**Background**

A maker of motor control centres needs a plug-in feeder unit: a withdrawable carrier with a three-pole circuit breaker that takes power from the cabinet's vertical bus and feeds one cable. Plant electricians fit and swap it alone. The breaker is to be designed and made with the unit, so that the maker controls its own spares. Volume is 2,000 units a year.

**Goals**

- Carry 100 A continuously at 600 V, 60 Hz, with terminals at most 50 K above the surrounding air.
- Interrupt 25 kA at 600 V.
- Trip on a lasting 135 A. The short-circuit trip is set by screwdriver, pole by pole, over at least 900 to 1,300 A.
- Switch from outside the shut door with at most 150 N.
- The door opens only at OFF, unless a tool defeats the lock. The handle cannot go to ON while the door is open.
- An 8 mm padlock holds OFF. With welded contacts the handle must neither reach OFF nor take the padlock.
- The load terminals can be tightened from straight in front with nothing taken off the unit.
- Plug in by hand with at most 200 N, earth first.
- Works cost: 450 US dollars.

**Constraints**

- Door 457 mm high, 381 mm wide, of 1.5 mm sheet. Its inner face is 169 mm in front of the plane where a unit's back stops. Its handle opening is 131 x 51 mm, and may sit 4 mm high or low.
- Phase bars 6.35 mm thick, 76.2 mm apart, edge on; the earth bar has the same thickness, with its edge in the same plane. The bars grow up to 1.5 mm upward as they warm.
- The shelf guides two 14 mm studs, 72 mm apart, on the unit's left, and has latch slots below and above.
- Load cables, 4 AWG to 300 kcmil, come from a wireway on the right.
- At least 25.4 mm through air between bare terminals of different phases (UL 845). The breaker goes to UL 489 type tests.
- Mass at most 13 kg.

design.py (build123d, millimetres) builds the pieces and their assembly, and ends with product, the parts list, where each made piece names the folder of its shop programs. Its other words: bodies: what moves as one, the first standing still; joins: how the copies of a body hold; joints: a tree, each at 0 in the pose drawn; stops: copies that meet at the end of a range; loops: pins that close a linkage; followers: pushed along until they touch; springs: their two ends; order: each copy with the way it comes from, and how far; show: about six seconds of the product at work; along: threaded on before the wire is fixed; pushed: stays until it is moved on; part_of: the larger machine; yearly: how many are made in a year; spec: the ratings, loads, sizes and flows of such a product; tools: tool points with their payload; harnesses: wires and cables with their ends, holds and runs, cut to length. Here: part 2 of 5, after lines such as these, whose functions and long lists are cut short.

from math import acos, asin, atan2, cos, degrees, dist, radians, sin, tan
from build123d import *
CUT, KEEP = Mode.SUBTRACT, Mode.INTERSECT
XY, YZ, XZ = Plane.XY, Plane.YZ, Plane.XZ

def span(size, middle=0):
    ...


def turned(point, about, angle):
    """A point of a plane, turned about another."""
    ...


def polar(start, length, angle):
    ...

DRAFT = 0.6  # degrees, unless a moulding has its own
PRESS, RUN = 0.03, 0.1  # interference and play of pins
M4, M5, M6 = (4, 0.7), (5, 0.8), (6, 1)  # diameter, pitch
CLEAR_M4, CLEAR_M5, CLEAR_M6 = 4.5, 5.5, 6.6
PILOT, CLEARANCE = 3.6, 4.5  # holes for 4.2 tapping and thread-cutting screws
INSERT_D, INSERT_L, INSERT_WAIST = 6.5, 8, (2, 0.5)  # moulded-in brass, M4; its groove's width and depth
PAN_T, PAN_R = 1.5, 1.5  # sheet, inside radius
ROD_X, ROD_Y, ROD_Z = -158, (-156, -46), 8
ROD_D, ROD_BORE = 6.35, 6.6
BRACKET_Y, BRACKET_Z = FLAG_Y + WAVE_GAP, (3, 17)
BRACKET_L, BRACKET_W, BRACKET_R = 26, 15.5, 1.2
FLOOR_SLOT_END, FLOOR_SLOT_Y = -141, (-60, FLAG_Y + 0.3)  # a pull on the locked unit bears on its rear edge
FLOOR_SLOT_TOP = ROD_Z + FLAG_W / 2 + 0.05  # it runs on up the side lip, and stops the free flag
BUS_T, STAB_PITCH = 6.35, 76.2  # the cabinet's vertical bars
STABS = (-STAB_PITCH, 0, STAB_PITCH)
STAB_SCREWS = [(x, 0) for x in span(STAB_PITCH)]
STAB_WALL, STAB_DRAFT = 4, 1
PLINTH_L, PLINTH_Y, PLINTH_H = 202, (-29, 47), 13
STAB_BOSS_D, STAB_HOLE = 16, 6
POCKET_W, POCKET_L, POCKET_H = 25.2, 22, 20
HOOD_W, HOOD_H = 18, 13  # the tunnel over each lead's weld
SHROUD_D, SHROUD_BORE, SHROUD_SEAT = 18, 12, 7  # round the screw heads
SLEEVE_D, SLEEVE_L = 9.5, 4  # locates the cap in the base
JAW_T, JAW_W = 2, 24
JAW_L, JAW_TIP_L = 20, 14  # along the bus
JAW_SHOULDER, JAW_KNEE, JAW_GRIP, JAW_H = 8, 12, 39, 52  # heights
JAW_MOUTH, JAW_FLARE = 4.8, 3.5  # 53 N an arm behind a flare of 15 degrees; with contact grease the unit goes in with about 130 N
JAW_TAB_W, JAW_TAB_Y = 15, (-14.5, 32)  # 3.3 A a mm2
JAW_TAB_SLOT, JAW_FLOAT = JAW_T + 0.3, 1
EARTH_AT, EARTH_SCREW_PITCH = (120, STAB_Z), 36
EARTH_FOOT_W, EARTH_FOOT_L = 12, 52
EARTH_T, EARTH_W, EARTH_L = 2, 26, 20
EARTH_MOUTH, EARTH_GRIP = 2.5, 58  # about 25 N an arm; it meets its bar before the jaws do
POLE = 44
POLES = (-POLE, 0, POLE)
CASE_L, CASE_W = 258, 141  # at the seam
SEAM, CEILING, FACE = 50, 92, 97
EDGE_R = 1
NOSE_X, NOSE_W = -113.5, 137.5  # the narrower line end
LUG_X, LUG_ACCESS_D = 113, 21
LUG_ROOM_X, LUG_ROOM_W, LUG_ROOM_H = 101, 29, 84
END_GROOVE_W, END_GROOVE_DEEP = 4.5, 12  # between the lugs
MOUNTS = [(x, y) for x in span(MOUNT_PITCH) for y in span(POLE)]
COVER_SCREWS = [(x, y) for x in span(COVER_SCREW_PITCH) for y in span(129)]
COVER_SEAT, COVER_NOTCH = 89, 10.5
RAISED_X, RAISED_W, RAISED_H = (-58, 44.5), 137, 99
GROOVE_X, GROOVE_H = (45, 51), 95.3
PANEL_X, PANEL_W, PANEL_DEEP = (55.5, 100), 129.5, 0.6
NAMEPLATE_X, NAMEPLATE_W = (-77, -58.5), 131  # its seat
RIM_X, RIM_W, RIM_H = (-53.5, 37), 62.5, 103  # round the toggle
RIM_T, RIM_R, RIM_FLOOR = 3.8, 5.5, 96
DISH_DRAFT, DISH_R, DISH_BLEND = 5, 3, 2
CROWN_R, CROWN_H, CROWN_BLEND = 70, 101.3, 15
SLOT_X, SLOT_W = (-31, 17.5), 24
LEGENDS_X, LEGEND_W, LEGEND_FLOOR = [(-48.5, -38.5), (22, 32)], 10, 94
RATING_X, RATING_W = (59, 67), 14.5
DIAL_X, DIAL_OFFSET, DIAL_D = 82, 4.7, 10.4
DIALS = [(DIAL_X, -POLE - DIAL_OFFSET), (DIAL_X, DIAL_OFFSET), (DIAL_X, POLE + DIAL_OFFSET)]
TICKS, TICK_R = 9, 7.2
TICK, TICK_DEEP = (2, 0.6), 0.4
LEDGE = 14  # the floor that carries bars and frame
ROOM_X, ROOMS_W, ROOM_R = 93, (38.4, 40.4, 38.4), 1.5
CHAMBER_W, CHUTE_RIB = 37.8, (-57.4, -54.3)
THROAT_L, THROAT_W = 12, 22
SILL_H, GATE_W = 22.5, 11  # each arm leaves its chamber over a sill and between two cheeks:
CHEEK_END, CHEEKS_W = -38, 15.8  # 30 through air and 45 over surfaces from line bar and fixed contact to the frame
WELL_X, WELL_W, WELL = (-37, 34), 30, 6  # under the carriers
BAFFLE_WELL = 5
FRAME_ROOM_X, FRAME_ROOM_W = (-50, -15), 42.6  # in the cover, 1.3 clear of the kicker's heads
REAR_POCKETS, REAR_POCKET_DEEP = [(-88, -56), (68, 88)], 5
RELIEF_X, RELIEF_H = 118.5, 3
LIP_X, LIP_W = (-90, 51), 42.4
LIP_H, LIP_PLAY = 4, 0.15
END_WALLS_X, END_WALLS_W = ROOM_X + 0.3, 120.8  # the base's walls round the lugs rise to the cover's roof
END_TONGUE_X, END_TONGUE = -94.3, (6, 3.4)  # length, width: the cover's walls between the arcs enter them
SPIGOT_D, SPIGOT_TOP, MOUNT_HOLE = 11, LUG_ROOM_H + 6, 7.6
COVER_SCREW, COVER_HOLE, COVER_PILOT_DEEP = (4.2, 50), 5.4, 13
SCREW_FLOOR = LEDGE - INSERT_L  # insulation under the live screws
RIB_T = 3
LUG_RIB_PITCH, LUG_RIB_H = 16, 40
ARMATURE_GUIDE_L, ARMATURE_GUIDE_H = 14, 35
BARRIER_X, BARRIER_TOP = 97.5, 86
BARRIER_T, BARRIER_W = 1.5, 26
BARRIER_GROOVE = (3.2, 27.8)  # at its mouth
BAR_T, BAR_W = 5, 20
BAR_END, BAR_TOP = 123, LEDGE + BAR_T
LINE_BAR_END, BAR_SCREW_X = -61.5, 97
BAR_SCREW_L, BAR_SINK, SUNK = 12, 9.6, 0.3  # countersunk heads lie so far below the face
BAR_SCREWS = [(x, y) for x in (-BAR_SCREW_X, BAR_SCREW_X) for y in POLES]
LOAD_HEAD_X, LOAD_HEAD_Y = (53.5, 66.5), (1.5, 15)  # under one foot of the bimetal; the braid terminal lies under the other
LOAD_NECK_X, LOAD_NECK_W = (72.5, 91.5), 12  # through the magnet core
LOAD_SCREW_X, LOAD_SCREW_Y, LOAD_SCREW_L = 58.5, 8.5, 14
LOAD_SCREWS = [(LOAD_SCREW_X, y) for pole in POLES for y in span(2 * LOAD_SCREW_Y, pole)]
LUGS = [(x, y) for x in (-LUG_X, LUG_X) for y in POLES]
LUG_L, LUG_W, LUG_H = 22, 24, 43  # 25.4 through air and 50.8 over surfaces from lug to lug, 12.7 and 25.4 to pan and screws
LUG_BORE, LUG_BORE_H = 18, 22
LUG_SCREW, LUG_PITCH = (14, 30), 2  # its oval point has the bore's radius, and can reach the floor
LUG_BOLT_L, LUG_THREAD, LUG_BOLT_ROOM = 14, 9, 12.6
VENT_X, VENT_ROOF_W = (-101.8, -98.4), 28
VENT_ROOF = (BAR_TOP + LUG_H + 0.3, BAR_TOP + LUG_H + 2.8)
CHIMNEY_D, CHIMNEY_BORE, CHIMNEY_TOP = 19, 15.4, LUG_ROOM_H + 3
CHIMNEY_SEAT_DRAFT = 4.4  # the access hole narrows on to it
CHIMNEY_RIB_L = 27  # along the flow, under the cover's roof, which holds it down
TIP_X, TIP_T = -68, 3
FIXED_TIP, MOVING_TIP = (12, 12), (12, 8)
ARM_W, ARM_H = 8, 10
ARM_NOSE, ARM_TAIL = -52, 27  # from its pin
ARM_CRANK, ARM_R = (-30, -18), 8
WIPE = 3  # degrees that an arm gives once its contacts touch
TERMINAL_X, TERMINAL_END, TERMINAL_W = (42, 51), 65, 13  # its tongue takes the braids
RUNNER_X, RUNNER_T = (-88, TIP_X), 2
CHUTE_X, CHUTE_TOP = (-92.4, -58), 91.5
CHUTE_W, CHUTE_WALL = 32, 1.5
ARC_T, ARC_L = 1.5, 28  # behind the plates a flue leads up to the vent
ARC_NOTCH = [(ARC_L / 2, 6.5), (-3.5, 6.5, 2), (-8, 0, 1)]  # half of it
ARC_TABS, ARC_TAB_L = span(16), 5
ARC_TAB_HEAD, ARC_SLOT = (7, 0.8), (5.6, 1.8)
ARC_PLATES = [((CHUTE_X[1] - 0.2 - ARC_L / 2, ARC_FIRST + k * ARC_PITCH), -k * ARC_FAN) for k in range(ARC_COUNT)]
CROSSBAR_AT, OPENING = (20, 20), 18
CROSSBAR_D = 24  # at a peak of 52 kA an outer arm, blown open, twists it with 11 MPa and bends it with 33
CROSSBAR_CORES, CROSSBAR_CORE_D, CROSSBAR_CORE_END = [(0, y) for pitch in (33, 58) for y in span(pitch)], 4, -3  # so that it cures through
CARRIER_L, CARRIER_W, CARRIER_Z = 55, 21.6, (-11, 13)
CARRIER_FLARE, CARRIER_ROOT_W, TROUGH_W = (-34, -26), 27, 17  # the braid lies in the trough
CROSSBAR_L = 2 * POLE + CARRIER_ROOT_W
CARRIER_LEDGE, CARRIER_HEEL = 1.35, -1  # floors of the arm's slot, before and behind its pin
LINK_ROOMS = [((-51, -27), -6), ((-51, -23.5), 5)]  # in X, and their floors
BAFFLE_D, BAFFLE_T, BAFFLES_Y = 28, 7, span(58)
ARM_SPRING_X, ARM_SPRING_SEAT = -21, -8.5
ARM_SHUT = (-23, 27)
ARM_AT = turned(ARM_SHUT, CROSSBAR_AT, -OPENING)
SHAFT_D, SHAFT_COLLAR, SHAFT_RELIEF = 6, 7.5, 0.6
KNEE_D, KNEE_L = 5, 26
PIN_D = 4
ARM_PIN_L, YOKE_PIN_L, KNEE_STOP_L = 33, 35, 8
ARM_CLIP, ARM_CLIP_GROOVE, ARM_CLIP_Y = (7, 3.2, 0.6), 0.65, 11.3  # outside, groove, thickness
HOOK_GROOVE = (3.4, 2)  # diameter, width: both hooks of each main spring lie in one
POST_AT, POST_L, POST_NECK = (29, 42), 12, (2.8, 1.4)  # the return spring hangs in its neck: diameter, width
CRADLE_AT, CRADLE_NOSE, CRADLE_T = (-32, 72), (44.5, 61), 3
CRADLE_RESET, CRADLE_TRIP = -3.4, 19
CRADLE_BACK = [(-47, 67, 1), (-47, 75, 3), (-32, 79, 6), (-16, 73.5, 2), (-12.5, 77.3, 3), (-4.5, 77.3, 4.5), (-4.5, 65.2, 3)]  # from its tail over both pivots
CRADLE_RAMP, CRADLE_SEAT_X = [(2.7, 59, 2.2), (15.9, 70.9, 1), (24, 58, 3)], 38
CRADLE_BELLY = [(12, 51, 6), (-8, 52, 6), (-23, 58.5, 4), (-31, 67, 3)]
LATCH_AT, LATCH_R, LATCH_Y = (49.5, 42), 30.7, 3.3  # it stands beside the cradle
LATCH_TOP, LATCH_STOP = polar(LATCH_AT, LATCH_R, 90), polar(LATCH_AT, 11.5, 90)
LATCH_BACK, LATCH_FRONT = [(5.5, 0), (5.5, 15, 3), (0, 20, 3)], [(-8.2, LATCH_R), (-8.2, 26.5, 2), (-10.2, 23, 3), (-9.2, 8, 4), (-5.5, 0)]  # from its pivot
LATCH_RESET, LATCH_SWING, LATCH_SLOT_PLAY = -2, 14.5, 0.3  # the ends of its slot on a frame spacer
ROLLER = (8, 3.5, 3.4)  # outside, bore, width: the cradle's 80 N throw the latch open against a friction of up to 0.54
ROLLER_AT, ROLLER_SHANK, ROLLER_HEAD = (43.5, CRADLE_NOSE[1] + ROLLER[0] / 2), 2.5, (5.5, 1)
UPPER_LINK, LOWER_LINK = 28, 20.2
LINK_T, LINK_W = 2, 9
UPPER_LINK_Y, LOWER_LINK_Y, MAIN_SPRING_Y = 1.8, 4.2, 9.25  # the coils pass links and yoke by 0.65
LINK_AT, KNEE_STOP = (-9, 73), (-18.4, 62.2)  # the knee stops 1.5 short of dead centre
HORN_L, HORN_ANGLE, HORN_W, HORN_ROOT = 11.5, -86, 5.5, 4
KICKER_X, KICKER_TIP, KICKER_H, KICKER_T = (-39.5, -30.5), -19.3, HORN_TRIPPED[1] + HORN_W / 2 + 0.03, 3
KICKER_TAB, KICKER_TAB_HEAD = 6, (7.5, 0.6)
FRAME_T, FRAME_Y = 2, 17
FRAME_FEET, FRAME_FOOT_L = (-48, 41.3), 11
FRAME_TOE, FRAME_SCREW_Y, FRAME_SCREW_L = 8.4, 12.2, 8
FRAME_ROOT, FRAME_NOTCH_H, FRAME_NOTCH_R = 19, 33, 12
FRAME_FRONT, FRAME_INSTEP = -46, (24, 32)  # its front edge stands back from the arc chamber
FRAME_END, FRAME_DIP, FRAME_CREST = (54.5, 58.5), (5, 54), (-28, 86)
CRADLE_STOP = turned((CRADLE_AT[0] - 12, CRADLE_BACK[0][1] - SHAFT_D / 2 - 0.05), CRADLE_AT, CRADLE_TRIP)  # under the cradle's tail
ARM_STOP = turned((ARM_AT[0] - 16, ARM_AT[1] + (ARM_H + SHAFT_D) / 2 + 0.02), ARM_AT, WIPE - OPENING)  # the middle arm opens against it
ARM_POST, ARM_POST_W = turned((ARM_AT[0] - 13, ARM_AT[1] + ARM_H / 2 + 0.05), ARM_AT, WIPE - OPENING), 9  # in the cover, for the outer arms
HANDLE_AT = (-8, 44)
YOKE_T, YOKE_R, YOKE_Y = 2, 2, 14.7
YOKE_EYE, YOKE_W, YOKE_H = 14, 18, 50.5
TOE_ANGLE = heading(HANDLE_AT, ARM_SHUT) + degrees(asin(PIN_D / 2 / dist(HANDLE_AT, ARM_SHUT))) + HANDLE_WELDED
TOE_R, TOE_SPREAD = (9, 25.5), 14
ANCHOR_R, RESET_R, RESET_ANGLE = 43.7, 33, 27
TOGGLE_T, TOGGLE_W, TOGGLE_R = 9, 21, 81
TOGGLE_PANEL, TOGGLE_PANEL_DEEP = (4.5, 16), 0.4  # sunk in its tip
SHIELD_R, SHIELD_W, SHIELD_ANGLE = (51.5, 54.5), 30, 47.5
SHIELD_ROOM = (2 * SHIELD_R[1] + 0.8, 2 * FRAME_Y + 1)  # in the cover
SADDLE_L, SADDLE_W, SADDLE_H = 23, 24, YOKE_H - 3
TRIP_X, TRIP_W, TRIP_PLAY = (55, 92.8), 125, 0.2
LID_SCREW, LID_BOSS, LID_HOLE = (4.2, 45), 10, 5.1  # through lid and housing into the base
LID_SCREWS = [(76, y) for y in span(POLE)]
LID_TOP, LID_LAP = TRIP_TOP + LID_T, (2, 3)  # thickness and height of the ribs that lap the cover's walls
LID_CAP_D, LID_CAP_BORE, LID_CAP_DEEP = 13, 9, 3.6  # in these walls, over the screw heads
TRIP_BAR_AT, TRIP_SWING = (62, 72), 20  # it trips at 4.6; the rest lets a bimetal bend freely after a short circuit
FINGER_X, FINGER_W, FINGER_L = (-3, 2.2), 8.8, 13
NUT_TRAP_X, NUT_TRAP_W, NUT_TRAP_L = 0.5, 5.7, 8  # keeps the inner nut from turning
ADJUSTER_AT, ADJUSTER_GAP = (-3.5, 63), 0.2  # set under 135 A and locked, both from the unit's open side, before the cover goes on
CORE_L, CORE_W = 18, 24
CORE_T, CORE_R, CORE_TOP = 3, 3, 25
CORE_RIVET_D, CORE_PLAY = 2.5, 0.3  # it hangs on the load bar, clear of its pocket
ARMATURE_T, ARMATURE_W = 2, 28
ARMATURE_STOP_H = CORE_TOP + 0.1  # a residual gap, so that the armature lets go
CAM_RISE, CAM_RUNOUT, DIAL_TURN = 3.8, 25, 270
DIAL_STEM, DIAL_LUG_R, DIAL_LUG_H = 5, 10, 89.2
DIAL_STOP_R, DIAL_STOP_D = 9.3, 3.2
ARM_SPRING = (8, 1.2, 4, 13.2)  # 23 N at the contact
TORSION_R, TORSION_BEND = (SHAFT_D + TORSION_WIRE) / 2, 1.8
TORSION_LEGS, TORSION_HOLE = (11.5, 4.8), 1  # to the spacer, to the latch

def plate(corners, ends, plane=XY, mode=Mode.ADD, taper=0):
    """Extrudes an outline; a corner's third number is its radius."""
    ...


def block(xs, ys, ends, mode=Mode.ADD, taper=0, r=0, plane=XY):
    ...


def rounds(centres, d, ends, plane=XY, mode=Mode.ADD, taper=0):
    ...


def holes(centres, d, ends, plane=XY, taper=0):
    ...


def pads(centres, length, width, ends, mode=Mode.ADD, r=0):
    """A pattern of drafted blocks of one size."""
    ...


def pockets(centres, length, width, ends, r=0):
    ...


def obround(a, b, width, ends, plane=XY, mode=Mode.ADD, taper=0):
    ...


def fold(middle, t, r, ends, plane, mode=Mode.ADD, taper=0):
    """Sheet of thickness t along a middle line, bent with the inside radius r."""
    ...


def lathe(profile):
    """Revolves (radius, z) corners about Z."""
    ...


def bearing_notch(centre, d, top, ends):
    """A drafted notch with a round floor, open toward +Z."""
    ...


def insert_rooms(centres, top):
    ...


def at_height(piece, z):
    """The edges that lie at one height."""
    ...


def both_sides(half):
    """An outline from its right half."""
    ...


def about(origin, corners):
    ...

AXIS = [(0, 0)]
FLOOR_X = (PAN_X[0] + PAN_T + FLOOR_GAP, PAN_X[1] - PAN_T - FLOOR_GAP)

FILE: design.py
def make_rod_bracket():
    with BuildPart() as bracket:
        fold([(PAN_T / 2, -BRACKET_L), (PAN_T / 2, PAN_T / 2), (BRACKET_W + PAN_T, PAN_T / 2)], PAN_T, BRACKET_R, BRACKET_Z, XY)
        holes([(ROD_X - FLOOR_X[0] - PAN_T, ROD_Z)], ROD_BORE, (0, PAN_T), XZ)
        block((0, PAN_T + BRACKET_R), (FLOOR_SLOT_Y[0] - BRACKET_Y, PAN_T), (0, FLOOR_SLOT_TOP), CUT)  # the flag passes here
    return bracket.part


# ---------------------------------------------------------------- Stab block
def make_stab_base():
    inner_y, roof, seats = (PLINTH_Y[0] + STAB_WALL, PLINTH_Y[1] - STAB_WALL), PLINTH_H - STAB_WALL, [(x, 0) for x in STABS]
    with BuildPart() as base:
        block(span(PLINTH_L), PLINTH_Y, (0, PLINTH_H), taper=STAB_DRAFT, r=6)
        fillet(at_height(base, PLINTH_H), EDGE_R)
        block(span(PLINTH_L - 2 * STAB_WALL), inner_y, (0, roof), CUT, STAB_DRAFT, 2)
        rounds(STAB_SCREWS + seats, STAB_BOSS_D, (roof, 0), taper=STAB_DRAFT)
        holes(seats, STAB_BOSS_D - 2 * STAB_WALL, (0, roof), taper=STAB_DRAFT)
        holes(STAB_SCREWS, STAB_HOLE, (0, PLINTH_H), taper=STAB_DRAFT)
        holes(STAB_SCREWS, SLEEVE_D + 2 * LIP_PLAY, (PLINTH_H, PLINTH_H - SLEEVE_L - LIP_PLAY), taper=STAB_DRAFT)
    return base.part


def make_stab_cap():
    """Each jaw floats in a pocket; a hood covers its tab and the lead's bare end."""
    outer, mouth, hood_top = POCKET_L + 2 * STAB_WALL, PLINTH_Y[1] - 2 * EDGE_R, HOOD_H + STAB_WALL
    with BuildPart() as cap:
        block(span(2 * STAB_PITCH), span(POCKET_L), (0, STAB_WALL), taper=STAB_DRAFT)
        rounds(STAB_SCREWS, SHROUD_D, (STAB_WALL, POCKET_H), taper=STAB_DRAFT)
        rounds(STAB_SCREWS, SLEEVE_D, (0, -SLEEVE_L), taper=STAB_DRAFT)
        for x in STABS:
            block(span(POCKET_W + 2 * STAB_WALL, x), span(outer), (0, POCKET_H), taper=STAB_DRAFT, r=3)
            block(span(HOOD_W + 2 * STAB_WALL, x), (0, mouth), (0, hood_top), taper=STAB_DRAFT, r=2)
        fillet(at_height(cap, POCKET_H), EDGE_R)
        holes(STAB_SCREWS, SHROUD_BORE, (POCKET_H, SHROUD_SEAT), taper=STAB_DRAFT)
        holes(STAB_SCREWS, STAB_HOLE, (-SLEEVE_L, SHROUD_SEAT), taper=STAB_DRAFT)
        for x in STABS:
            block(span(POCKET_W, x), span(POCKET_L + 0.2), (0, POCKET_H), CUT, DRAFT)
            block(span(JAW_TAB_W + 1, x), span(outer + 2), (0, JAW_TAB_SLOT), CUT, STAB_DRAFT)
            block(span(HOOD_W, x), (outer / 2, PLINTH_Y[1]), (0, HOOD_H), CUT, STAB_DRAFT)
    return cap.part


def jaw_line(width, t, mouth, grip):
    """Middle line of a U whose arms close in on a bar and flare at their tips."""
    half = [((width - t) / 2, t / 2), ((width - t) / 2, JAW_KNEE), ((mouth + t) / 2 - 0.15, grip), ((mouth + t) / 2 + JAW_FLARE, grip + JAW_H - JAW_GRIP)]
    return [(-x, z) for x, z in half[::-1]] + half


def make_stab_jaw():
    """Grips a bus bar 6.35 thick, edge on."""
    with BuildPart() as jaw:
        fold(jaw_line(JAW_W, JAW_T, JAW_MOUTH, JAW_GRIP), JAW_T, JAW_T, span(JAW_L), XZ)
        plate(both_sides([(JAW_L / 2, 0), (JAW_L / 2, JAW_SHOULDER), (JAW_TIP_L / 2, JAW_GRIP - JAW_FLARE), (JAW_TIP_L / 2, JAW_H + JAW_T)]), span(JAW_W), YZ, KEEP)
        block(span(JAW_TAB_W), JAW_TAB_Y, (0, JAW_T), r=1.5)
    return jaw.part


def make_earth_clip():
    """Grips the earth bar, 6.35 thick, edge on."""
    with BuildPart() as clip:
        fold(jaw_line(EARTH_W, EARTH_T, EARTH_MOUTH, EARTH_GRIP), EARTH_T, 2 * EARTH_T, span(EARTH_L), XZ)
        block(span(EARTH_FOOT_W), span(EARTH_FOOT_L), (0, EARTH_T), r=1.5)
        holes([(0, y) for y in span(EARTH_SCREW_PITCH)], CLEAR_M5, (0, EARTH_T))
    return clip.part


# ---------------------------------------------------------------- Breaker case
def case_body(to):
    block((NOSE_X, CASE_L / 2), span(CASE_W), (SEAM, to), taper=DRAFT)
    block((-CASE_L / 2, NOSE_X + 2), span(NOSE_W), (SEAM, to), taper=DRAFT)


def lug_rooms(mode=CUT):
    pads([(x, y) for x in span(CASE_L) for y in POLES], CASE_L - 2 * LUG_ROOM_X, LUG_ROOM_W, (LUG_ROOM_H, LEDGE), mode, ROOM_R)


def end_wall_rooms(mode=CUT):
    """Where the base's walls round the lugs stand in the cover."""
    pads([(x, 0) for x in span(CASE_L)], CASE_L - 2 * (END_WALLS_X - 1.2), END_WALLS_W + 2 * LIP_PLAY, (SEAM, LUG_ROOM_H), mode)


def end_grooves(ends, mode=CUT):
    """They lengthen the way over the end faces from lug to lug."""
    pads([(x, y) for x in span(CASE_L) for y in span(POLE)], 2 * END_GROOVE_DEEP, END_GROOVE_W, ends, mode, EDGE_R)


def pole_rooms(ends):
    """Pole rooms and arc chambers of base or cover."""
    for y, width in zip(POLES, ROOMS_W):
        block((CHUTE_RIB[1], ROOM_X), span(width, y), ends, CUT, DRAFT, ROOM_R)
    pockets([((CHUTE_RIB[0] - ROOM_X) / 2, y) for y in POLES], ROOM_X + CHUTE_RIB[0], CHAMBER_W, ends, ROOM_R)


FRAME_SCREWS = [(x, y) for x in FRAME_FEET for y in span(2 * FRAME_SCREW_Y)]
BASE_SCREWS = BAR_SCREWS + LOAD_SCREWS + FRAME_SCREWS
PLUNGERS = [(DIAL_X, y) for y in POLES]
DIAL_STOPS = [(x, y + (DIAL_STOP_R if y > 0 else -DIAL_STOP_R)) for x, y in DIALS]
LIPS, LIP_TOP = [(sum(LIP_X) / 2, y) for y in span(2 * POLE)], SEAM + LIP_H
END_TONGUES = [(END_TONGUE_X, y) for y in span(POLE)]
LOAD_BARRIERS = [(BARRIER_X, y) for y in POLES]
POLE_WALL = (ROOMS_W[1] / 2, POLE - ROOMS_W[0] / 2)  # its faces at the seam


def make_breaker_base():
    """Lips lap the seam between the poles' arcs. No seam passes a lug: the walls round them rise 22 above them, and spigots go on round the mounting screws."""
    walls = (LUG_ROOM_H, BAR_TOP)
    with BuildPart() as base:
        case_body(0)
        pads(LIPS, LIP_X[1] - LIP_X[0], LIP_W, (SEAM, LIP_TOP))
        pads([(x, 0) for x in span(CASE_L / 2 + END_WALLS_X)], CASE_L / 2 - END_WALLS_X, END_WALLS_W, (SEAM, LUG_ROOM_H))
        rounds(MOUNTS, SPIGOT_D, (LUG_ROOM_H, SPIGOT_TOP), taper=DRAFT)
        for z in (0, LUG_ROOM_H):
            end_grooves((z, SEAM))
        pole_rooms((LIP_TOP, LEDGE))
        lug_rooms()
        pockets(BAR_SCREWS, THROAT_L, THROAT_W, (LUG_ROOM_H, LEDGE))
        pockets([(sum(VENT_X) / 2, y) for y in POLES], VENT_X[1] - VENT_X[0] + 1.2, BARRIER_GROOVE[1], walls)
        pockets(LOAD_BARRIERS, *BARRIER_GROOVE, walls)
        pockets(END_TONGUES, *[size + 4 * LIP_PLAY for size in END_TONGUE], (LUG_ROOM_H, SEAM))
        for y in POLES:
            block((sum(CHUTE_RIB) / 2, CHEEK_END), span(CHEEKS_W, y), (LEDGE, SEAM), taper=DRAFT)
            for start, floor in ((LINE_BAR_END, SILL_H), (CHUTE_RIB[1], LEDGE)):
                block((start, WELL_X[0]), span(GATE_W, y), (LIP_TOP, floor), CUT, DRAFT)
        pockets([(x, 0) for x in span(CASE_L)], CASE_L - 2 * RELIEF_X, CASE_W + 2, (0, RELIEF_H))  # clears the bushing
        for start, end in REAR_POCKETS:
            pockets([((start + end) / 2, y) for y in POLES], end - start, WELL_W, (0, REAR_POCKET_DEEP), 2 * ROOM_R)
        pockets([(sum(WELL_X) / 2, y) for y in POLES], WELL_X[1] - WELL_X[0], WELL_W, (LEDGE, WELL), ROOM_R)
        pockets([(CROSSBAR_AT[0], y) for y in span(2 * BAFFLES_Y[1] + 1)], BAFFLE_D + 2, BAFFLE_T + 1.4, (LEDGE, BAFFLE_WELL))
        pockets(PLUNGERS, CORE_L + 2 * CORE_PLAY, CORE_W + 2 * CORE_PLAY, (LEDGE, LEDGE - CORE_T - CORE_PLAY))
        holes(PLUNGERS, 2.4 * CORE_RIVET_D, (LEDGE, LEDGE - CORE_T - 2), taper=DRAFT)
        holes(LUGS, LUG_BOLT_ROOM, (LEDGE, SCREW_FLOOR), taper=DRAFT)
        for between, height in ((ARMATURE_W + 0.4, ARMATURE_GUIDE_H), (CORE_W + 2 * CORE_PLAY, ARMATURE_STOP_H)):  # guides and stops of the armatures
            pads([(x, y) for x, pole in PLUNGERS for y in span(between + RIB_T, pole)], ARMATURE_GUIDE_L, RIB_T, (LEDGE, height))
        pads([(x, y) for lug, pole in LUGS for x in span(LUG_RIB_PITCH, lug) for y in span(LUG_W + RIB_T + 0.4, pole)], RIB_T, RIB_T, (LEDGE, LUG_RIB_H))  # keep the lugs from turning
        rounds(LID_SCREWS, LID_BOSS, (LEDGE, SEAM), taper=DRAFT)
        bearing_notch(CROSSBAR_AT, CROSSBAR_D + 0.3, LIP_TOP, span(POLE + 8))
        holes(MOUNTS, MOUNT_HOLE, (SPIGOT_TOP, SEAM), taper=DRAFT)
        holes(MOUNTS, MOUNT_HOLE + 0.4, (0, SEAM), taper=DRAFT)
        holes(COVER_SCREWS + LID_SCREWS, PILOT, (SEAM, SEAM - COVER_PILOT_DEEP), taper=DRAFT)
        insert_rooms(BASE_SCREWS, LEDGE)
    return base.part


def make_breaker_cover():
    inner_x, inner_w = (RIM_X[0] + RIM_T, RIM_X[1] - RIM_T), RIM_W - 2 * RIM_T
    with BuildPart() as dish:
        with BuildSketch(XZ) as over_crown:
            with Locations((HANDLE_AT[0], RIM_FLOOR)):
                Rectangle(CASE_L, RIM_H, align=(Align.CENTER, Align.MIN))
            with Locations((HANDLE_AT[0], CROWN_H - CROWN_R)):
                Circle(CROWN_R, mode=CUT)
            fillet(over_crown.vertices().sort_by_distance((HANDLE_AT[0], RIM_FLOOR, 0))[:2], CROWN_BLEND)
        extrude(amount=RIM_W, both=True)
        block(inner_x, span(inner_w), (RIM_H + 1, RIM_FLOOR - 1), KEEP, DISH_DRAFT, DISH_R)
        fillet(dish.edges().filter_by(lambda edge: edge.bounding_box().max.Z < RIM_H), DISH_BLEND)
    with BuildPart() as cover:
        case_body(FACE)
        fillet(at_height(cover, FACE).filter_by(lambda edge: edge.length > POLE and edge.center().X > NOSE_X).filter_by(Axis.X), EDGE_R)
        block(RAISED_X, span(RAISED_W), (FACE, RAISED_H), taper=20, r=2.5)
        fillet(at_height(cover, RAISED_H), 1.5 * EDGE_R)
        plate([(GROOVE_X[0], FACE), (GROOVE_X[0] + 1, GROOVE_H, 1.5), (GROOVE_X[1] - 1, GROOVE_H, 1.5), (GROOVE_X[1], FACE)], span(CASE_W), XZ, CUT)
        block(RIM_X, span(RIM_W), (RAISED_H, RIM_H), taper=3, r=RIM_R)
        fillet(at_height(cover, RAISED_H).filter_by(lambda edge: abs(edge.center().Y) <= RIM_W / 2 + 0.1 and RIM_X[0] - 0.1 < edge.center().X < RIM_X[1] + 0.1), EDGE_R)
        add(dish.part, mode=CUT)
        fillet(at_height(cover, RIM_H), 1.5 * EDGE_R)
        pole_rooms((SEAM, CEILING))
        block(FRAME_ROOM_X, span(FRAME_ROOM_W), (SEAM, CEILING), CUT, DRAFT, EDGE_R)
        pockets([(sum(CHUTE_RIB) / 2, y) for y in POLES], THROAT_L, THROAT_W, (SEAM, LUG_ROOM_H))
        end_wall_rooms()
        end_grooves((LUG_ROOM_H, CEILING))
        pads(END_TONGUES, *END_TONGUE, (LUG_ROOM_H, SEAM))
        pockets(LOAD_BARRIERS, *BARRIER_GROOVE, (LUG_ROOM_H, BARRIER_TOP + 0.3))
        pockets(LIPS, LIP_X[1] - LIP_X[0] + 2 * LIP_PLAY, LIP_W + 2 * LIP_PLAY, (SEAM, LIP_TOP + LIP_PLAY))
        holes(MOUNTS, SPIGOT_D + 4 * LIP_PLAY, (LUG_ROOM_H, SPIGOT_TOP + 2 * LIP_PLAY), taper=DRAFT)
        block((TRIP_X[0] - TRIP_PLAY, ROOM_X), span(2 * POLE), (SEAM, LID_TOP + TRIP_PLAY), CUT, DRAFT)  # the poles' walls come down on the trip lid
        rounds(LID_SCREWS, LID_CAP_D, (CEILING, LID_TOP + TRIP_PLAY), taper=DRAFT)
        holes(LID_SCREWS, LID_CAP_BORE, (LID_TOP, LID_TOP + LID_CAP_DEEP), taper=DRAFT)
        block(PANEL_X, span(PANEL_W), (FACE, FACE - PANEL_DEEP), CUT, r=2.5)
        block(NAMEPLATE_X, span(NAMEPLATE_W), (FACE, FACE - PANEL_DEEP), CUT)
        holes([HANDLE_AT], SHIELD_ROOM[0], span(SHIELD_ROOM[1]), XZ)
        block(SLOT_X, span(SLOT_W), (RIM_H, CEILING - 1), CUT, DRAFT)
        for xs in LEGENDS_X:
            block(xs, span(LEGEND_W), (CROWN_H, LEGEND_FLOOR), CUT, DRAFT)
        block(RATING_X, span(RATING_W), (CEILING, FACE), CUT, DRAFT)
        holes(DIALS, DIAL_D + 0.5, (FACE, CEILING), taper=DRAFT)
        with BuildSketch(XY.offset(FACE - PANEL_DEEP)):  # ticks of the dials
            with Locations(*DIALS):
                with PolarLocations(TICK_R, TICKS, 180 - DIAL_TURN / 2, DIAL_TURN, endpoint=True):
                    Rectangle(*TICK)
        extrude(amount=-TICK_DEEP, mode=CUT)
        for x, taper in ((-LUG_X, CHIMNEY_SEAT_DRAFT), (LUG_X, DRAFT)):
            holes([(x, y) for y in POLES], LUG_ACCESS_D, (FACE, LUG_ROOM_H), taper=taper)
        holes(MOUNTS, MOUNT_HOLE, (LUG_ROOM_H, FACE), taper=DRAFT)
        for x, y in COVER_SCREWS:
            obround((x, y), (x, 1.2 * y), COVER_NOTCH, (FACE, COVER_SEAT), mode=CUT, taper=DRAFT)
        holes(COVER_SCREWS, COVER_HOLE, (SEAM, COVER_SEAT), taper=DRAFT)
        tongues = [(CROSSBAR_AT[0], y) for y in span(POLE + 1)]  # they close the crossbar's notches
        pads(tongues, CROSSBAR_D + 0.6, 4.2, (LIP_TOP + LIP_PLAY, CROSSBAR_AT[1] + CROSSBAR_D / 4))
        holes([CROSSBAR_AT], CROSSBAR_D + 0.3, span(2 * POLE), XZ)
        pads([(ARM_POST[0], y) for y in span(2 * POLE)], ARM_POST_W, ARM_POST_W, (CEILING, ARM_POST[1] - RIB_T))
        slope = [polar(ARM_POST, reach, WIPE - OPENING) for reach in span(ARM_POST_W)]
        plate(slope + [(x, LEDGE) for x, _ in slope[::-1]], span(CASE_W), XZ, CUT)
        rounds(DIAL_STOPS, DIAL_STOP_D, (CEILING, DIAL_LUG_H))
    return cover.part


def make_vent_barrier():
    """Parts the line lug, and the way to its screw, from the arc's gas; the lug backs its wall."""
    under, over = VENT_ROOF
    with BuildPart() as hood:
        block(VENT_X, span(BARRIER_W), (under, BAR_TOP), taper=DRAFT)
        block((-LUG_X, VENT_X[1]), span(BARRIER_W), VENT_ROOF, taper=DRAFT)
        block((0.5 - CASE_L / 2, VENT_X[0] - 0.2), span(VENT_ROOF_W), VENT_ROOF, taper=DRAFT, r=EDGE_R)
        rounds([(-LUG_X, 0)], CHIMNEY_D, (over, CHIMNEY_TOP), taper=DRAFT)
        pads([(-LUG_X, 0)], CHIMNEY_RIB_L, RIB_T, (over, LUG_ROOM_H - 0.3))
        holes([(-LUG_X, 0)], CHIMNEY_BORE, (CHIMNEY_TOP, under), taper=DRAFT)
    return hood.part


def make_load_barrier():
    with BuildPart() as sheet:
        block(span(BARRIER_W), (BAR_TOP, BARRIER_TOP), span(BARRIER_T), r=1)
    return sheet.part


# ---------------------------------------------------------------- Current path
def bar_holes(end):
    """For the lug's bolt, and for the sunk screw that holds the bar beside the lug."""
    holes([(end * LUG_X, 0)], CLEAR_M6, (0, BAR_T))
    holes([(end * BAR_SCREW_X, 0)], CLEAR_M4, (0, BAR_T))
    holes([(end * BAR_SCREW_X, 0)], BAR_SINK, (BAR_T, BAR_T - 3), taper=45)


def make_line_bar():
    with BuildPart() as bar:
        block((-BAR_END, LINE_BAR_END), span(BAR_W), (0, BAR_T), r=2.5)
        bar_holes(-1)
    return bar.part


def make_arc_runner():
    """Its fork lies round the fixed contact, and takes the arc's root from there to the plates."""
    with BuildPart() as runner:
        block(RUNNER_X, span(BAR_W), (0, RUNNER_T), r=1)
        block((TIP_X - FIXED_TIP[0] / 2 - 0.5, LINE_BAR_END), span(FIXED_TIP[1] + 1), (0, RUNNER_T), CUT, r=1)
    return runner.part


def make_load_bar():
    """Takes the current from the bimetal's second foot through the magnet core to the lug."""
    (start, heel), (inner, outer), (front, rear), wide, neck = LOAD_HEAD_X, LOAD_HEAD_Y, LOAD_NECK_X, BAR_W / 2, LOAD_NECK_W / 2
    head = [(front - 2, -neck), (heel, inner), (start, inner), (start, outer), (heel + 2, outer), (front, neck)]
    half = [(rear, neck), (rear + wide - neck, wide), (BAR_END, wide)]
    with BuildPart() as bar:
        plate([(x, y, BAR_T / 2) for x, y in head + half + [(x, -y) for x, y in half[::-1]]], (0, BAR_T))
        bar_holes(1)
        holes([(LOAD_SCREW_X, LOAD_SCREW_Y)], CLEAR_M4, (0, BAR_T))
        holes([(DIAL_X, 0)], CORE_RIVET_D + RUN, (0, BAR_T))
    return bar.part


def make_braid_terminal():
    """Takes the braids' current to the bimetal's first foot."""
    (start, root), (inner, outer), half, r = TERMINAL_X, LOAD_HEAD_Y, TERMINAL_W / 2, BAR_T / 2
    corners = [(start, half), (start, -half), (root - 3, -half), (root - 1, -outer), (TERMINAL_END, -outer), (TERMINAL_END, -inner), (root, -inner), (root, half)]
    with BuildPart() as terminal:
        plate([(x, y, r) for x, y in corners], (0, BAR_T))
        holes([(LOAD_SCREW_X, -LOAD_SCREW_Y)], CLEAR_M4, (0, BAR_T))
    return terminal.part

def make_lug():
    """Takes 4 AWG to 300 kcmil. It is bolted from behind, so that the bore's floor is whole under the screw."""
    with BuildPart() as lug:
        block(span(LUG_W), (0, LUG_H), span(LUG_L), r=1, plane=YZ)
        holes([(0, LUG_BORE_H)], LUG_BORE, span(LUG_L), YZ)
        holes(AXIS, LUG_SCREW[0], (LUG_H, LUG_BORE_H))
        holes(AXIS, M6[0], (0, LUG_THREAD))
        holes(AXIS, M6[0] - M6[1], (0, LUG_THREAD + 1.5 * M6[1]))
    return lug.part


def contact_tip(size):
    with BuildPart() as tip:
        block(span(size[0]), span(size[1]), (0, TIP_T), r=1)
    return tip.part


def make_fixed_tip():
    return contact_tip(FIXED_TIP)


def make_moving_tip():
    return contact_tip(MOVING_TIP)


def make_contact_arm():
    half, seat, (front, rear) = ARM_H / 2, BAR_TOP + 2 * TIP_T - ARM_SHUT[1], ARM_CRANK
    back = [(ARM_TAIL, half), (rear, half, ARM_R), (front, seat + ARM_H, ARM_R), (ARM_NOSE, seat + ARM_H, 6)]
    belly = [(ARM_NOSE, seat), (front, seat, ARM_R), (rear, -half, ARM_R), (ARM_TAIL, -half)]
    with BuildPart() as arm:
        plate(back + belly, span(ARM_W), XZ)
        holes(AXIS, PIN_D + RUN, span(ARM_W), XZ)
    return arm.part


def make_arc_plate(staked=True):
    """The V draws the arc in. The tabs pass through the chute's walls and are spread there."""
    (head_l, head_h), outside = ARC_TAB_HEAD, CHUTE_W + 2 * CHUTE_WALL
    with BuildPart() as splitter:
        block(span(ARC_L), span(CHUTE_W), span(ARC_T), r=1)
        for x in ARC_TABS:
            block(span(ARC_TAB_L, x), span(outside if staked else outside + 2 * head_h * head_l / ARC_TAB_L), span(ARC_T))
        plate(ARC_NOTCH + [(c[0], -c[1], *c[2:]) for c in ARC_NOTCH[-2::-1]], span(ARC_T), mode=CUT)
        if staked:
            with Locations(*[(x, y) for x in ARC_TABS for y in span(outside + head_h)]):
                Box(head_l, head_h, ARC_T)
    return splitter.part


def make_chute_wall():
    """Its slots fan the plates out along the moving contact's path."""
    with BuildPart() as wall:
        block(CHUTE_X, (LEDGE, CHUTE_TOP), span(CHUTE_WALL), r=1, plane=XZ)
        with BuildSketch(XZ):
            with Locations(*[Pos(*middle) * Rot(0, 0, tilt) * Pos(x, 0) for middle, tilt in ARC_PLATES for x in ARC_TABS]):
                RectangleRounded(*ARC_SLOT, 0.5)
        extrude(amount=CHUTE_WALL, both=True, mode=CUT)
    return wall.part


# ---------------------------------------------------------------- Switching mechanism
CARRIER_PIN = about(CROSSBAR_AT, [ARM_SHUT])[0]


def make_crossbar(drilled=True):
    """Three carriers on one insulating shaft, lying as with the contacts shut. Two baffles cover the notches between the poles, and locate it."""
    pin, top, (neck, root) = CARRIER_PIN, CARRIER_Z[1], CARRIER_FLARE
    half = [(-CARRIER_L, CARRIER_W / 2), (neck, CARRIER_W / 2), (root, CARRIER_ROOT_W / 2), (0, CARRIER_ROOT_W / 2)]
    with BuildPart() as baffles:
        for z in span(BAFFLE_D + 2):
            pads([(0, y) for y in BAFFLES_Y], BAFFLE_D + 2, BAFFLE_T, (0, z))
        rounds(AXIS, BAFFLE_D, span(CASE_W), XZ, KEEP)
    with BuildPart() as bar:
        for z in span(BAFFLE_D):
            pads(AXIS, BAFFLE_D, CROSSBAR_L, (0, z))
        rounds(AXIS, CROSSBAR_D, span(CASE_W), XZ, KEEP)
        add(baffles.part)
        for y in POLES:
            for z in CARRIER_Z:
                plate([(x, y + side * across) for side in (1, -1) for x, across in half[::side]], (0, z), taper=DRAFT)
            block((-CARRIER_L - 1, pin[0]), span(ARM_W + 0.8, y), (top, CARRIER_LEDGE), CUT, DRAFT)
            block((pin[0], 0), span(ARM_W + 0.8, y), (top, CARRIER_HEEL), CUT, DRAFT)
            for xs, floor in LINK_ROOMS:
                block(xs, span(2 * (LOWER_LINK_Y + LINK_T) + 0.7, y), (top, floor), CUT, DRAFT)
            block((pin[0] + ARM_TAIL - 1, CROSSBAR_D), span(TROUGH_W, y), (top, CARRIER_HEEL), CUT, DRAFT)
            holes([(ARM_SPRING_X, y)], ARM_SPRING[0] + 0.4, (CARRIER_HEEL, ARM_SPRING_SEAT), taper=DRAFT)
        holes(CROSSBAR_CORES, CROSSBAR_CORE_D, (BAFFLE_D / 2, CROSSBAR_CORE_END), taper=DRAFT)
        if drilled:
            holes([pin], PIN_D + RUN, span(CROSSBAR_L), XZ)
    return bar.part


SPACERS = [CRADLE_STOP, ARM_STOP, LATCH_STOP]
FRAME_PIVOTS = [CRADLE_AT, LATCH_AT, HANDLE_AT, POST_AT, *SPACERS]


def frame_plate(hand):
    mid, foot, root = hand * (FRAME_Y + FRAME_T / 2), LEDGE + FRAME_T / 2, FRAME_ROOT
    left, right, (before, after) = FRAME_FEET[0] - FRAME_FOOT_L / 2, FRAME_END[0], span(CROSSBAR_D + 2, CROSSBAR_AT[0])
    notch = [(before, root), (before, FRAME_NOTCH_H, FRAME_NOTCH_R), (after, FRAME_NOTCH_H, FRAME_NOTCH_R), (after, root)]
    top = [(*FRAME_END, 4), (*FRAME_DIP, 10), (*FRAME_CREST, 4), (FRAME_FRONT, FRAME_CREST[1], 6), (FRAME_FRONT, FRAME_INSTEP[1], 6), (left, FRAME_INSTEP[0], 3)]
    with BuildPart() as cheek:
        plate([(left, root), *notch, (right, root, 2), *top], span(FRAME_T, mid), XZ)
        for x in FRAME_FEET:
            fold([(mid, root), (mid, foot), (hand * FRAME_TOE, foot)], FRAME_T, 1, span(FRAME_FOOT_L, x), YZ)
        holes([(x, hand * FRAME_SCREW_Y) for x in FRAME_FEET], CLEAR_M4, span(FRAME_T, foot))
        holes(FRAME_PIVOTS, PIN_D, span(FRAME_T, mid), XZ)
        block(span(KICKER_TAB + 2 * RUN, sum(KICKER_X) / 2), (KICKER_H - 2 * RUN, KICKER_H + KICKER_T), span(FRAME_T, mid), CUT, plane=XZ)
        holes([ARM_AT], SHAFT_D, span(FRAME_T, mid), XZ)  # the middle arm's pin goes in through here
    return cheek.part


def make_upper_frame_plate():
    return frame_plate(1)


def make_lower_frame_plate():
    return frame_plate(-1)


def make_kicker(staked=True):
    """As the cradle flies up, its tongue stops the upper links' horns: the knee folds, and the contacts open fully even with the handle held ON."""
    (head_l, head_h), middle, outside = KICKER_TAB_HEAD, sum(KICKER_X) / 2, 2 * (FRAME_Y + FRAME_T)
    (back, front), tongue = KICKER_X, UPPER_LINK_Y + LINK_T
    half = [(back, FRAME_Y), (front, FRAME_Y), (front, tongue, 3), (KICKER_TIP, tongue, 0.5)]
    with BuildPart() as kicker:
        plate([(x, side * y, *r) for side in (1, -1) for x, y, *r in half[::side]], (0, KICKER_T))
        block(span(KICKER_TAB, middle), span(outside if staked else outside + 2 * head_h * head_l / KICKER_TAB), (0, KICKER_T))
        if staked:
            with Locations(*[(middle, y, KICKER_T / 2) for y in span(outside + head_h)]):
                Box(head_l, head_h, KICKER_T)
    return kicker.part


def journal(shoulder, d):
    """(radius, z) corners of a shaft's end in a frame plate."""
    end, r = FRAME_Y + FRAME_T, d / 2
    return [(r, shoulder), (r, end - 0.3), (r - 0.3, end), (0, end)]


def other_end(corners):
    return [(r, -z) for r, z in corners[::-1]]


def turned_piece(profile):
    with BuildPart() as piece:
        lathe(profile)
    return piece.part


def pivot_shaft_profile(offset=0):
    """Cradle or latch is pressed on up to the collar."""
    shoulder, seat, collar, (rear, front) = FRAME_Y - 0.15, (SHAFT_D + PRESS) / 2, SHAFT_COLLAR / 2, span(CRADLE_T, -offset)
    end, stem = journal(shoulder, PIN_D - RUN), (SHAFT_D - SHAFT_RELIEF) / 2
    return other_end(end) + [(collar, -shoulder), (collar, rear), (seat, rear), (seat, front + 0.5), (stem, front + 1.5), (stem, shoulder)] + end


def frame_spacer_profile():
    half = [(SHAFT_D / 2, FRAME_Y), *journal(FRAME_Y, PIN_D + PRESS)]
    return other_end(half) + half


def grooved_pin_profile(d, length, groove, groove_at, edge, relief=0):
    """A groove of (diameter, width) toward each end; beyond it the radius is less by the relief."""
    r, neck, (near, far), end = d / 2 - relief, groove[0] / 2, span(groove[1], groove_at), length / 2
    half = [(d / 2, near), (neck, near), (neck, far), (r, far), (r, end - edge), (r - edge, end), (0, end)]
    return other_end(half) + half


def knee_pin_profile():
    return grooved_pin_profile(KNEE_D + PRESS, KNEE_L, HOOK_GROOVE, MAIN_SPRING_Y, 0.4, RUN)


def anchor_pin_profile():
    return grooved_pin_profile(PIN_D + PRESS, 2 * (YOKE_Y + YOKE_T), HOOK_GROOVE, MAIN_SPRING_Y, 0.3)


def arm_pin_profile():
    """Pushed in by hand and held by two clips; it is longer than the gap between two carriers, so the outer one guides it into the middle one."""
    return grooved_pin_profile(PIN_D, ARM_PIN_L, (ARM_CLIP[1], ARM_CLIP_GROOVE), ARM_CLIP_Y, 0.6)


def make_anchor_pin():
    return turned_piece(anchor_pin_profile())


def make_arm_pin():
    return turned_piece(arm_pin_profile())


def make_latch_shaft():
    return turned_piece(pivot_shaft_profile(LATCH_Y))


def make_pivot_shaft():
    return turned_piece(pivot_shaft_profile())


def make_frame_spacer():
    return turned_piece(frame_spacer_profile())


def make_knee_pin():
    return turned_piece(knee_pin_profile())


def rivet_tail(r, face, riveted):
    """(radius, z) corners of a shank's end beyond a face, as headed over or as turned."""
    return [(r, face), (r + 0.7, face), (r + 0.4, face + 0.6), (0, face + 0.6)] if riveted else [(r, face + 0.8), (r - 0.2, face + 1), (0, face + 1)]


def make_yoke_stud(riveted=True):
    neck, r, shank = FRAME_Y - YOKE_Y, (SHAFT_D - RUN) / 2, (PIN_D - 0.05) / 2
    return turned_piece([*other_end(rivet_tail(shank, FRAME_T, riveted)), (shank, 0), (r, 0), (r, neck), (r - 0.4, neck + 0.4), (0, neck + 0.4)])


def make_roller_pin(riveted=True):
    r, shank, head, neck = (ROLLER[1] - RUN) / 2, (ROLLER_SHANK - 0.05) / 2, ROLLER_HEAD[0] / 2, ROLLER[2] + 2 * RUN
    top = neck + ROLLER_HEAD[1]
    return turned_piece([*other_end(rivet_tail(shank, CRADLE_T, riveted)), (shank, 0), (r, 0), (r, neck), (head, neck), (head, top - 0.3), (head - 0.3, top), (0, top)])


def make_latch_roller():
    return ring(*ROLLER)


def link_pin_profile():
    """Its middle turns in the cradle; its ends are pressed into the upper links and end flush, as the main springs sweep over them."""
    middle, shank, end = (KNEE_D - RUN) / 2, (PIN_D + PRESS) / 2, UPPER_LINK_Y + LINK_T
    half = [(middle, UPPER_LINK_Y), (shank, UPPER_LINK_Y), (shank, end - 0.2), (shank - 0.2, end), (0, end)]
    return other_end(half) + half


def make_link_pin():
    return turned_piece(link_pin_profile())


CRADLE_HOLES = list(zip(about(CRADLE_AT, [CRADLE_AT, LINK_AT, KNEE_STOP]), (SHAFT_D, KNEE_D, PIN_D)))
UPPER_LINK_BORES, LOWER_LINK_BORES = (PIN_D, KNEE_D + RUN), (PIN_D + RUN, KNEE_D)
YOKE_HOLES = [((0, 0), SHAFT_D), ((0, ANCHOR_R), PIN_D), (polar((0, 0), RESET_R, 90 - RESET_ANGLE), PIN_D)]


def make_cradle(stock=0):
    """Its ramp takes the reset pin; its round end holds the latch's roller aside while it is tripped. stock lies on the latch seat."""
    heel, seat = turned(CRADLE_NOSE, CRADLE_AT, -CRADLE_TRIP - 0.5), CRADLE_NOSE[1] + stock
    nose = [(CRADLE_SEAT_X, seat, 2), (LATCH_TOP[0], seat), (LATCH_TOP[0], heel[1]), (heel[0] - 3, heel[1], 1)]
    with BuildPart() as cradle:
        plate(about(CRADLE_AT, CRADLE_BACK + CRADLE_RAMP + nose + CRADLE_BELLY), span(CRADLE_T), XZ)
        rounds(AXIS, 2 * dist(CRADLE_AT, CRADLE_NOSE), span(CRADLE_T), XZ, KEEP)
        for centre, d in CRADLE_HOLES:
            holes([centre], d, span(CRADLE_T), XZ)
    return cradle.part


LATCH_HOLES = [((0, 0), SHAFT_D), (about(LATCH_AT, [ROLLER_AT])[0], ROLLER_SHANK), ((-TORSION_R, TORSION_LEGS[1]), TORSION_HOLE)]


def make_trip_latch(stock=0):
    """The cradle's nose pushes it open by its roller; the trip bar's tooth holds its top, and rides on that arc once it has let go. stock lies on its back."""
    reach, (foot, hip, (_, neck, r)) = dist(LATCH_AT, LATCH_STOP), LATCH_BACK
    short = degrees((LATCH_SLOT_PLAY - 0.03) / reach)
    with BuildPart() as latch:
        plate([foot, hip, (stock, neck, r), (stock, LATCH_R + 1), *LATCH_FRONT], span(CRADLE_T), XZ)
        rounds(AXIS, 2 * LATCH_R, span(CRADLE_T), XZ, KEEP)
        rounds(AXIS, 2 * SHAFT_D, span(CRADLE_T), XZ)
        obround(*[polar((0, 0), reach, 90 + a) for a in (LATCH_RESET + short, LATCH_SWING - short)], SHAFT_D + 2 * LATCH_SLOT_PLAY, span(CRADLE_T), XZ, CUT)
        for centre, d in LATCH_HOLES:
            holes([centre], d, span(CRADLE_T), XZ)
    return latch.part


def link(length, bores, horn=False):
    with BuildPart() as strip:
        obround((0, 0), (length, 0), LINK_W, span(LINK_T), XZ)
        if horn:
            obround((HORN_ROOT, 0), polar((0, 0), HORN_L, HORN_ANGLE), HORN_W, span(LINK_T), XZ)
        holes(AXIS, bores[0], span(LINK_T), XZ)
        holes([(length, 0)], bores[1], span(LINK_T), XZ)
    return strip.part


def make_upper_link():
    return link(UPPER_LINK, UPPER_LINK_BORES, horn=True)


def make_lower_link():
    return link(LOWER_LINK, LOWER_LINK_BORES)


def make_handle_yoke():
    """One pin across it anchors the main springs; the other, in its elbow, carries the return spring and resets the cradle. Its toes bar OFF while the contacts are shut."""
    leg, roof, eye, half, width = YOKE_Y + YOKE_T / 2, YOKE_H - YOKE_T / 2, YOKE_EYE / 2, YOKE_W / 2, span(2 * FRAME_Y)
    x, z = polar((0, 0), RESET_R, 90 - RESET_ANGLE)
    elbow = [(eye, z - 18, 3), (x + 5, z - 3, 4), (x + 5, z + 5, 4), (half, z + 12, 4)]
    root, tip = TOE_R
    toe = [(*polar((0, 0), root, TOE_ANGLE), 3), (*polar((0, 0), tip, TOE_ANGLE), 1), (*polar((0, 0), tip, TOE_ANGLE + TOE_SPREAD), 2), (eye, -root, 6)]
    with BuildPart() as yoke:
        fold([(-leg, -tip), (-leg, roof), (leg, roof), (leg, -tip)], YOKE_T, YOKE_R, span(2 * tip), YZ)
        plate([(-eye, 0, eye), *toe, *elbow, (half, YOKE_H), (-half, YOKE_H), (-half, z)], width, XZ, KEEP)
        for centre, d in YOKE_HOLES:
            holes([centre], d, width, XZ)
        holes(AXIS, CLEAR_M4, span(YOKE_T, roof))
    return yoke.part


def make_toggle():
    """The shield closes the cover's slot in every position."""
    inner, outer = SHIELD_R
    edge, low = polar((0, 0), outer, 90 - SHIELD_ANGLE)
    with BuildPart() as finger:
        plate(both_sides([(TOGGLE_T / 2 + 4, outer - 1.5), (TOGGLE_T / 2 + 0.4, outer + 5, 6), (TOGGLE_T / 2 - 0.5, TOGGLE_R)]), span(TOGGLE_W + 1), XZ)
        block(span(3 * TOGGLE_T), span(TOGGLE_W + 0.3), (outer - 1.5, TOGGLE_R), KEEP, DRAFT)
        fillet(finger.edges().group_by(Axis.Z)[-1], 1.5)
        pockets(AXIS, *TOGGLE_PANEL, (TOGGLE_R, TOGGLE_R - TOGGLE_PANEL_DEEP), EDGE_R)
    with BuildPart() as toggle:
        rounds(AXIS, 2 * outer, span(SHIELD_W), XZ)
        holes(AXIS, 2 * inner, span(SHIELD_W), XZ)
        block(span(2 * edge - 1), span(SHIELD_W), (low - 1, outer), KEEP, DRAFT)
        block(span(SADDLE_L), span(SADDLE_W), (inner + 0.5, SADDLE_H), taper=DRAFT)
        block(span(YOKE_W + 0.2), span(SHIELD_W), (SADDLE_H, YOKE_H), CUT, DRAFT)
        add(finger.part)
        insert_rooms(AXIS, YOKE_H + INSERT_L)
    return toggle.part


# ---------------------------------------------------------------- Trip unit
ADJUSTERS = [(y + ADJUSTER_AT[0], ADJUSTER_AT[1]) for y in POLES]
FINGER_FACES = (TRIP_BAR_AT[0] + FINGER_X[0] + 0.1, TRIP_BAR_AT[0] + NUT_TRAP_X + 0.06)
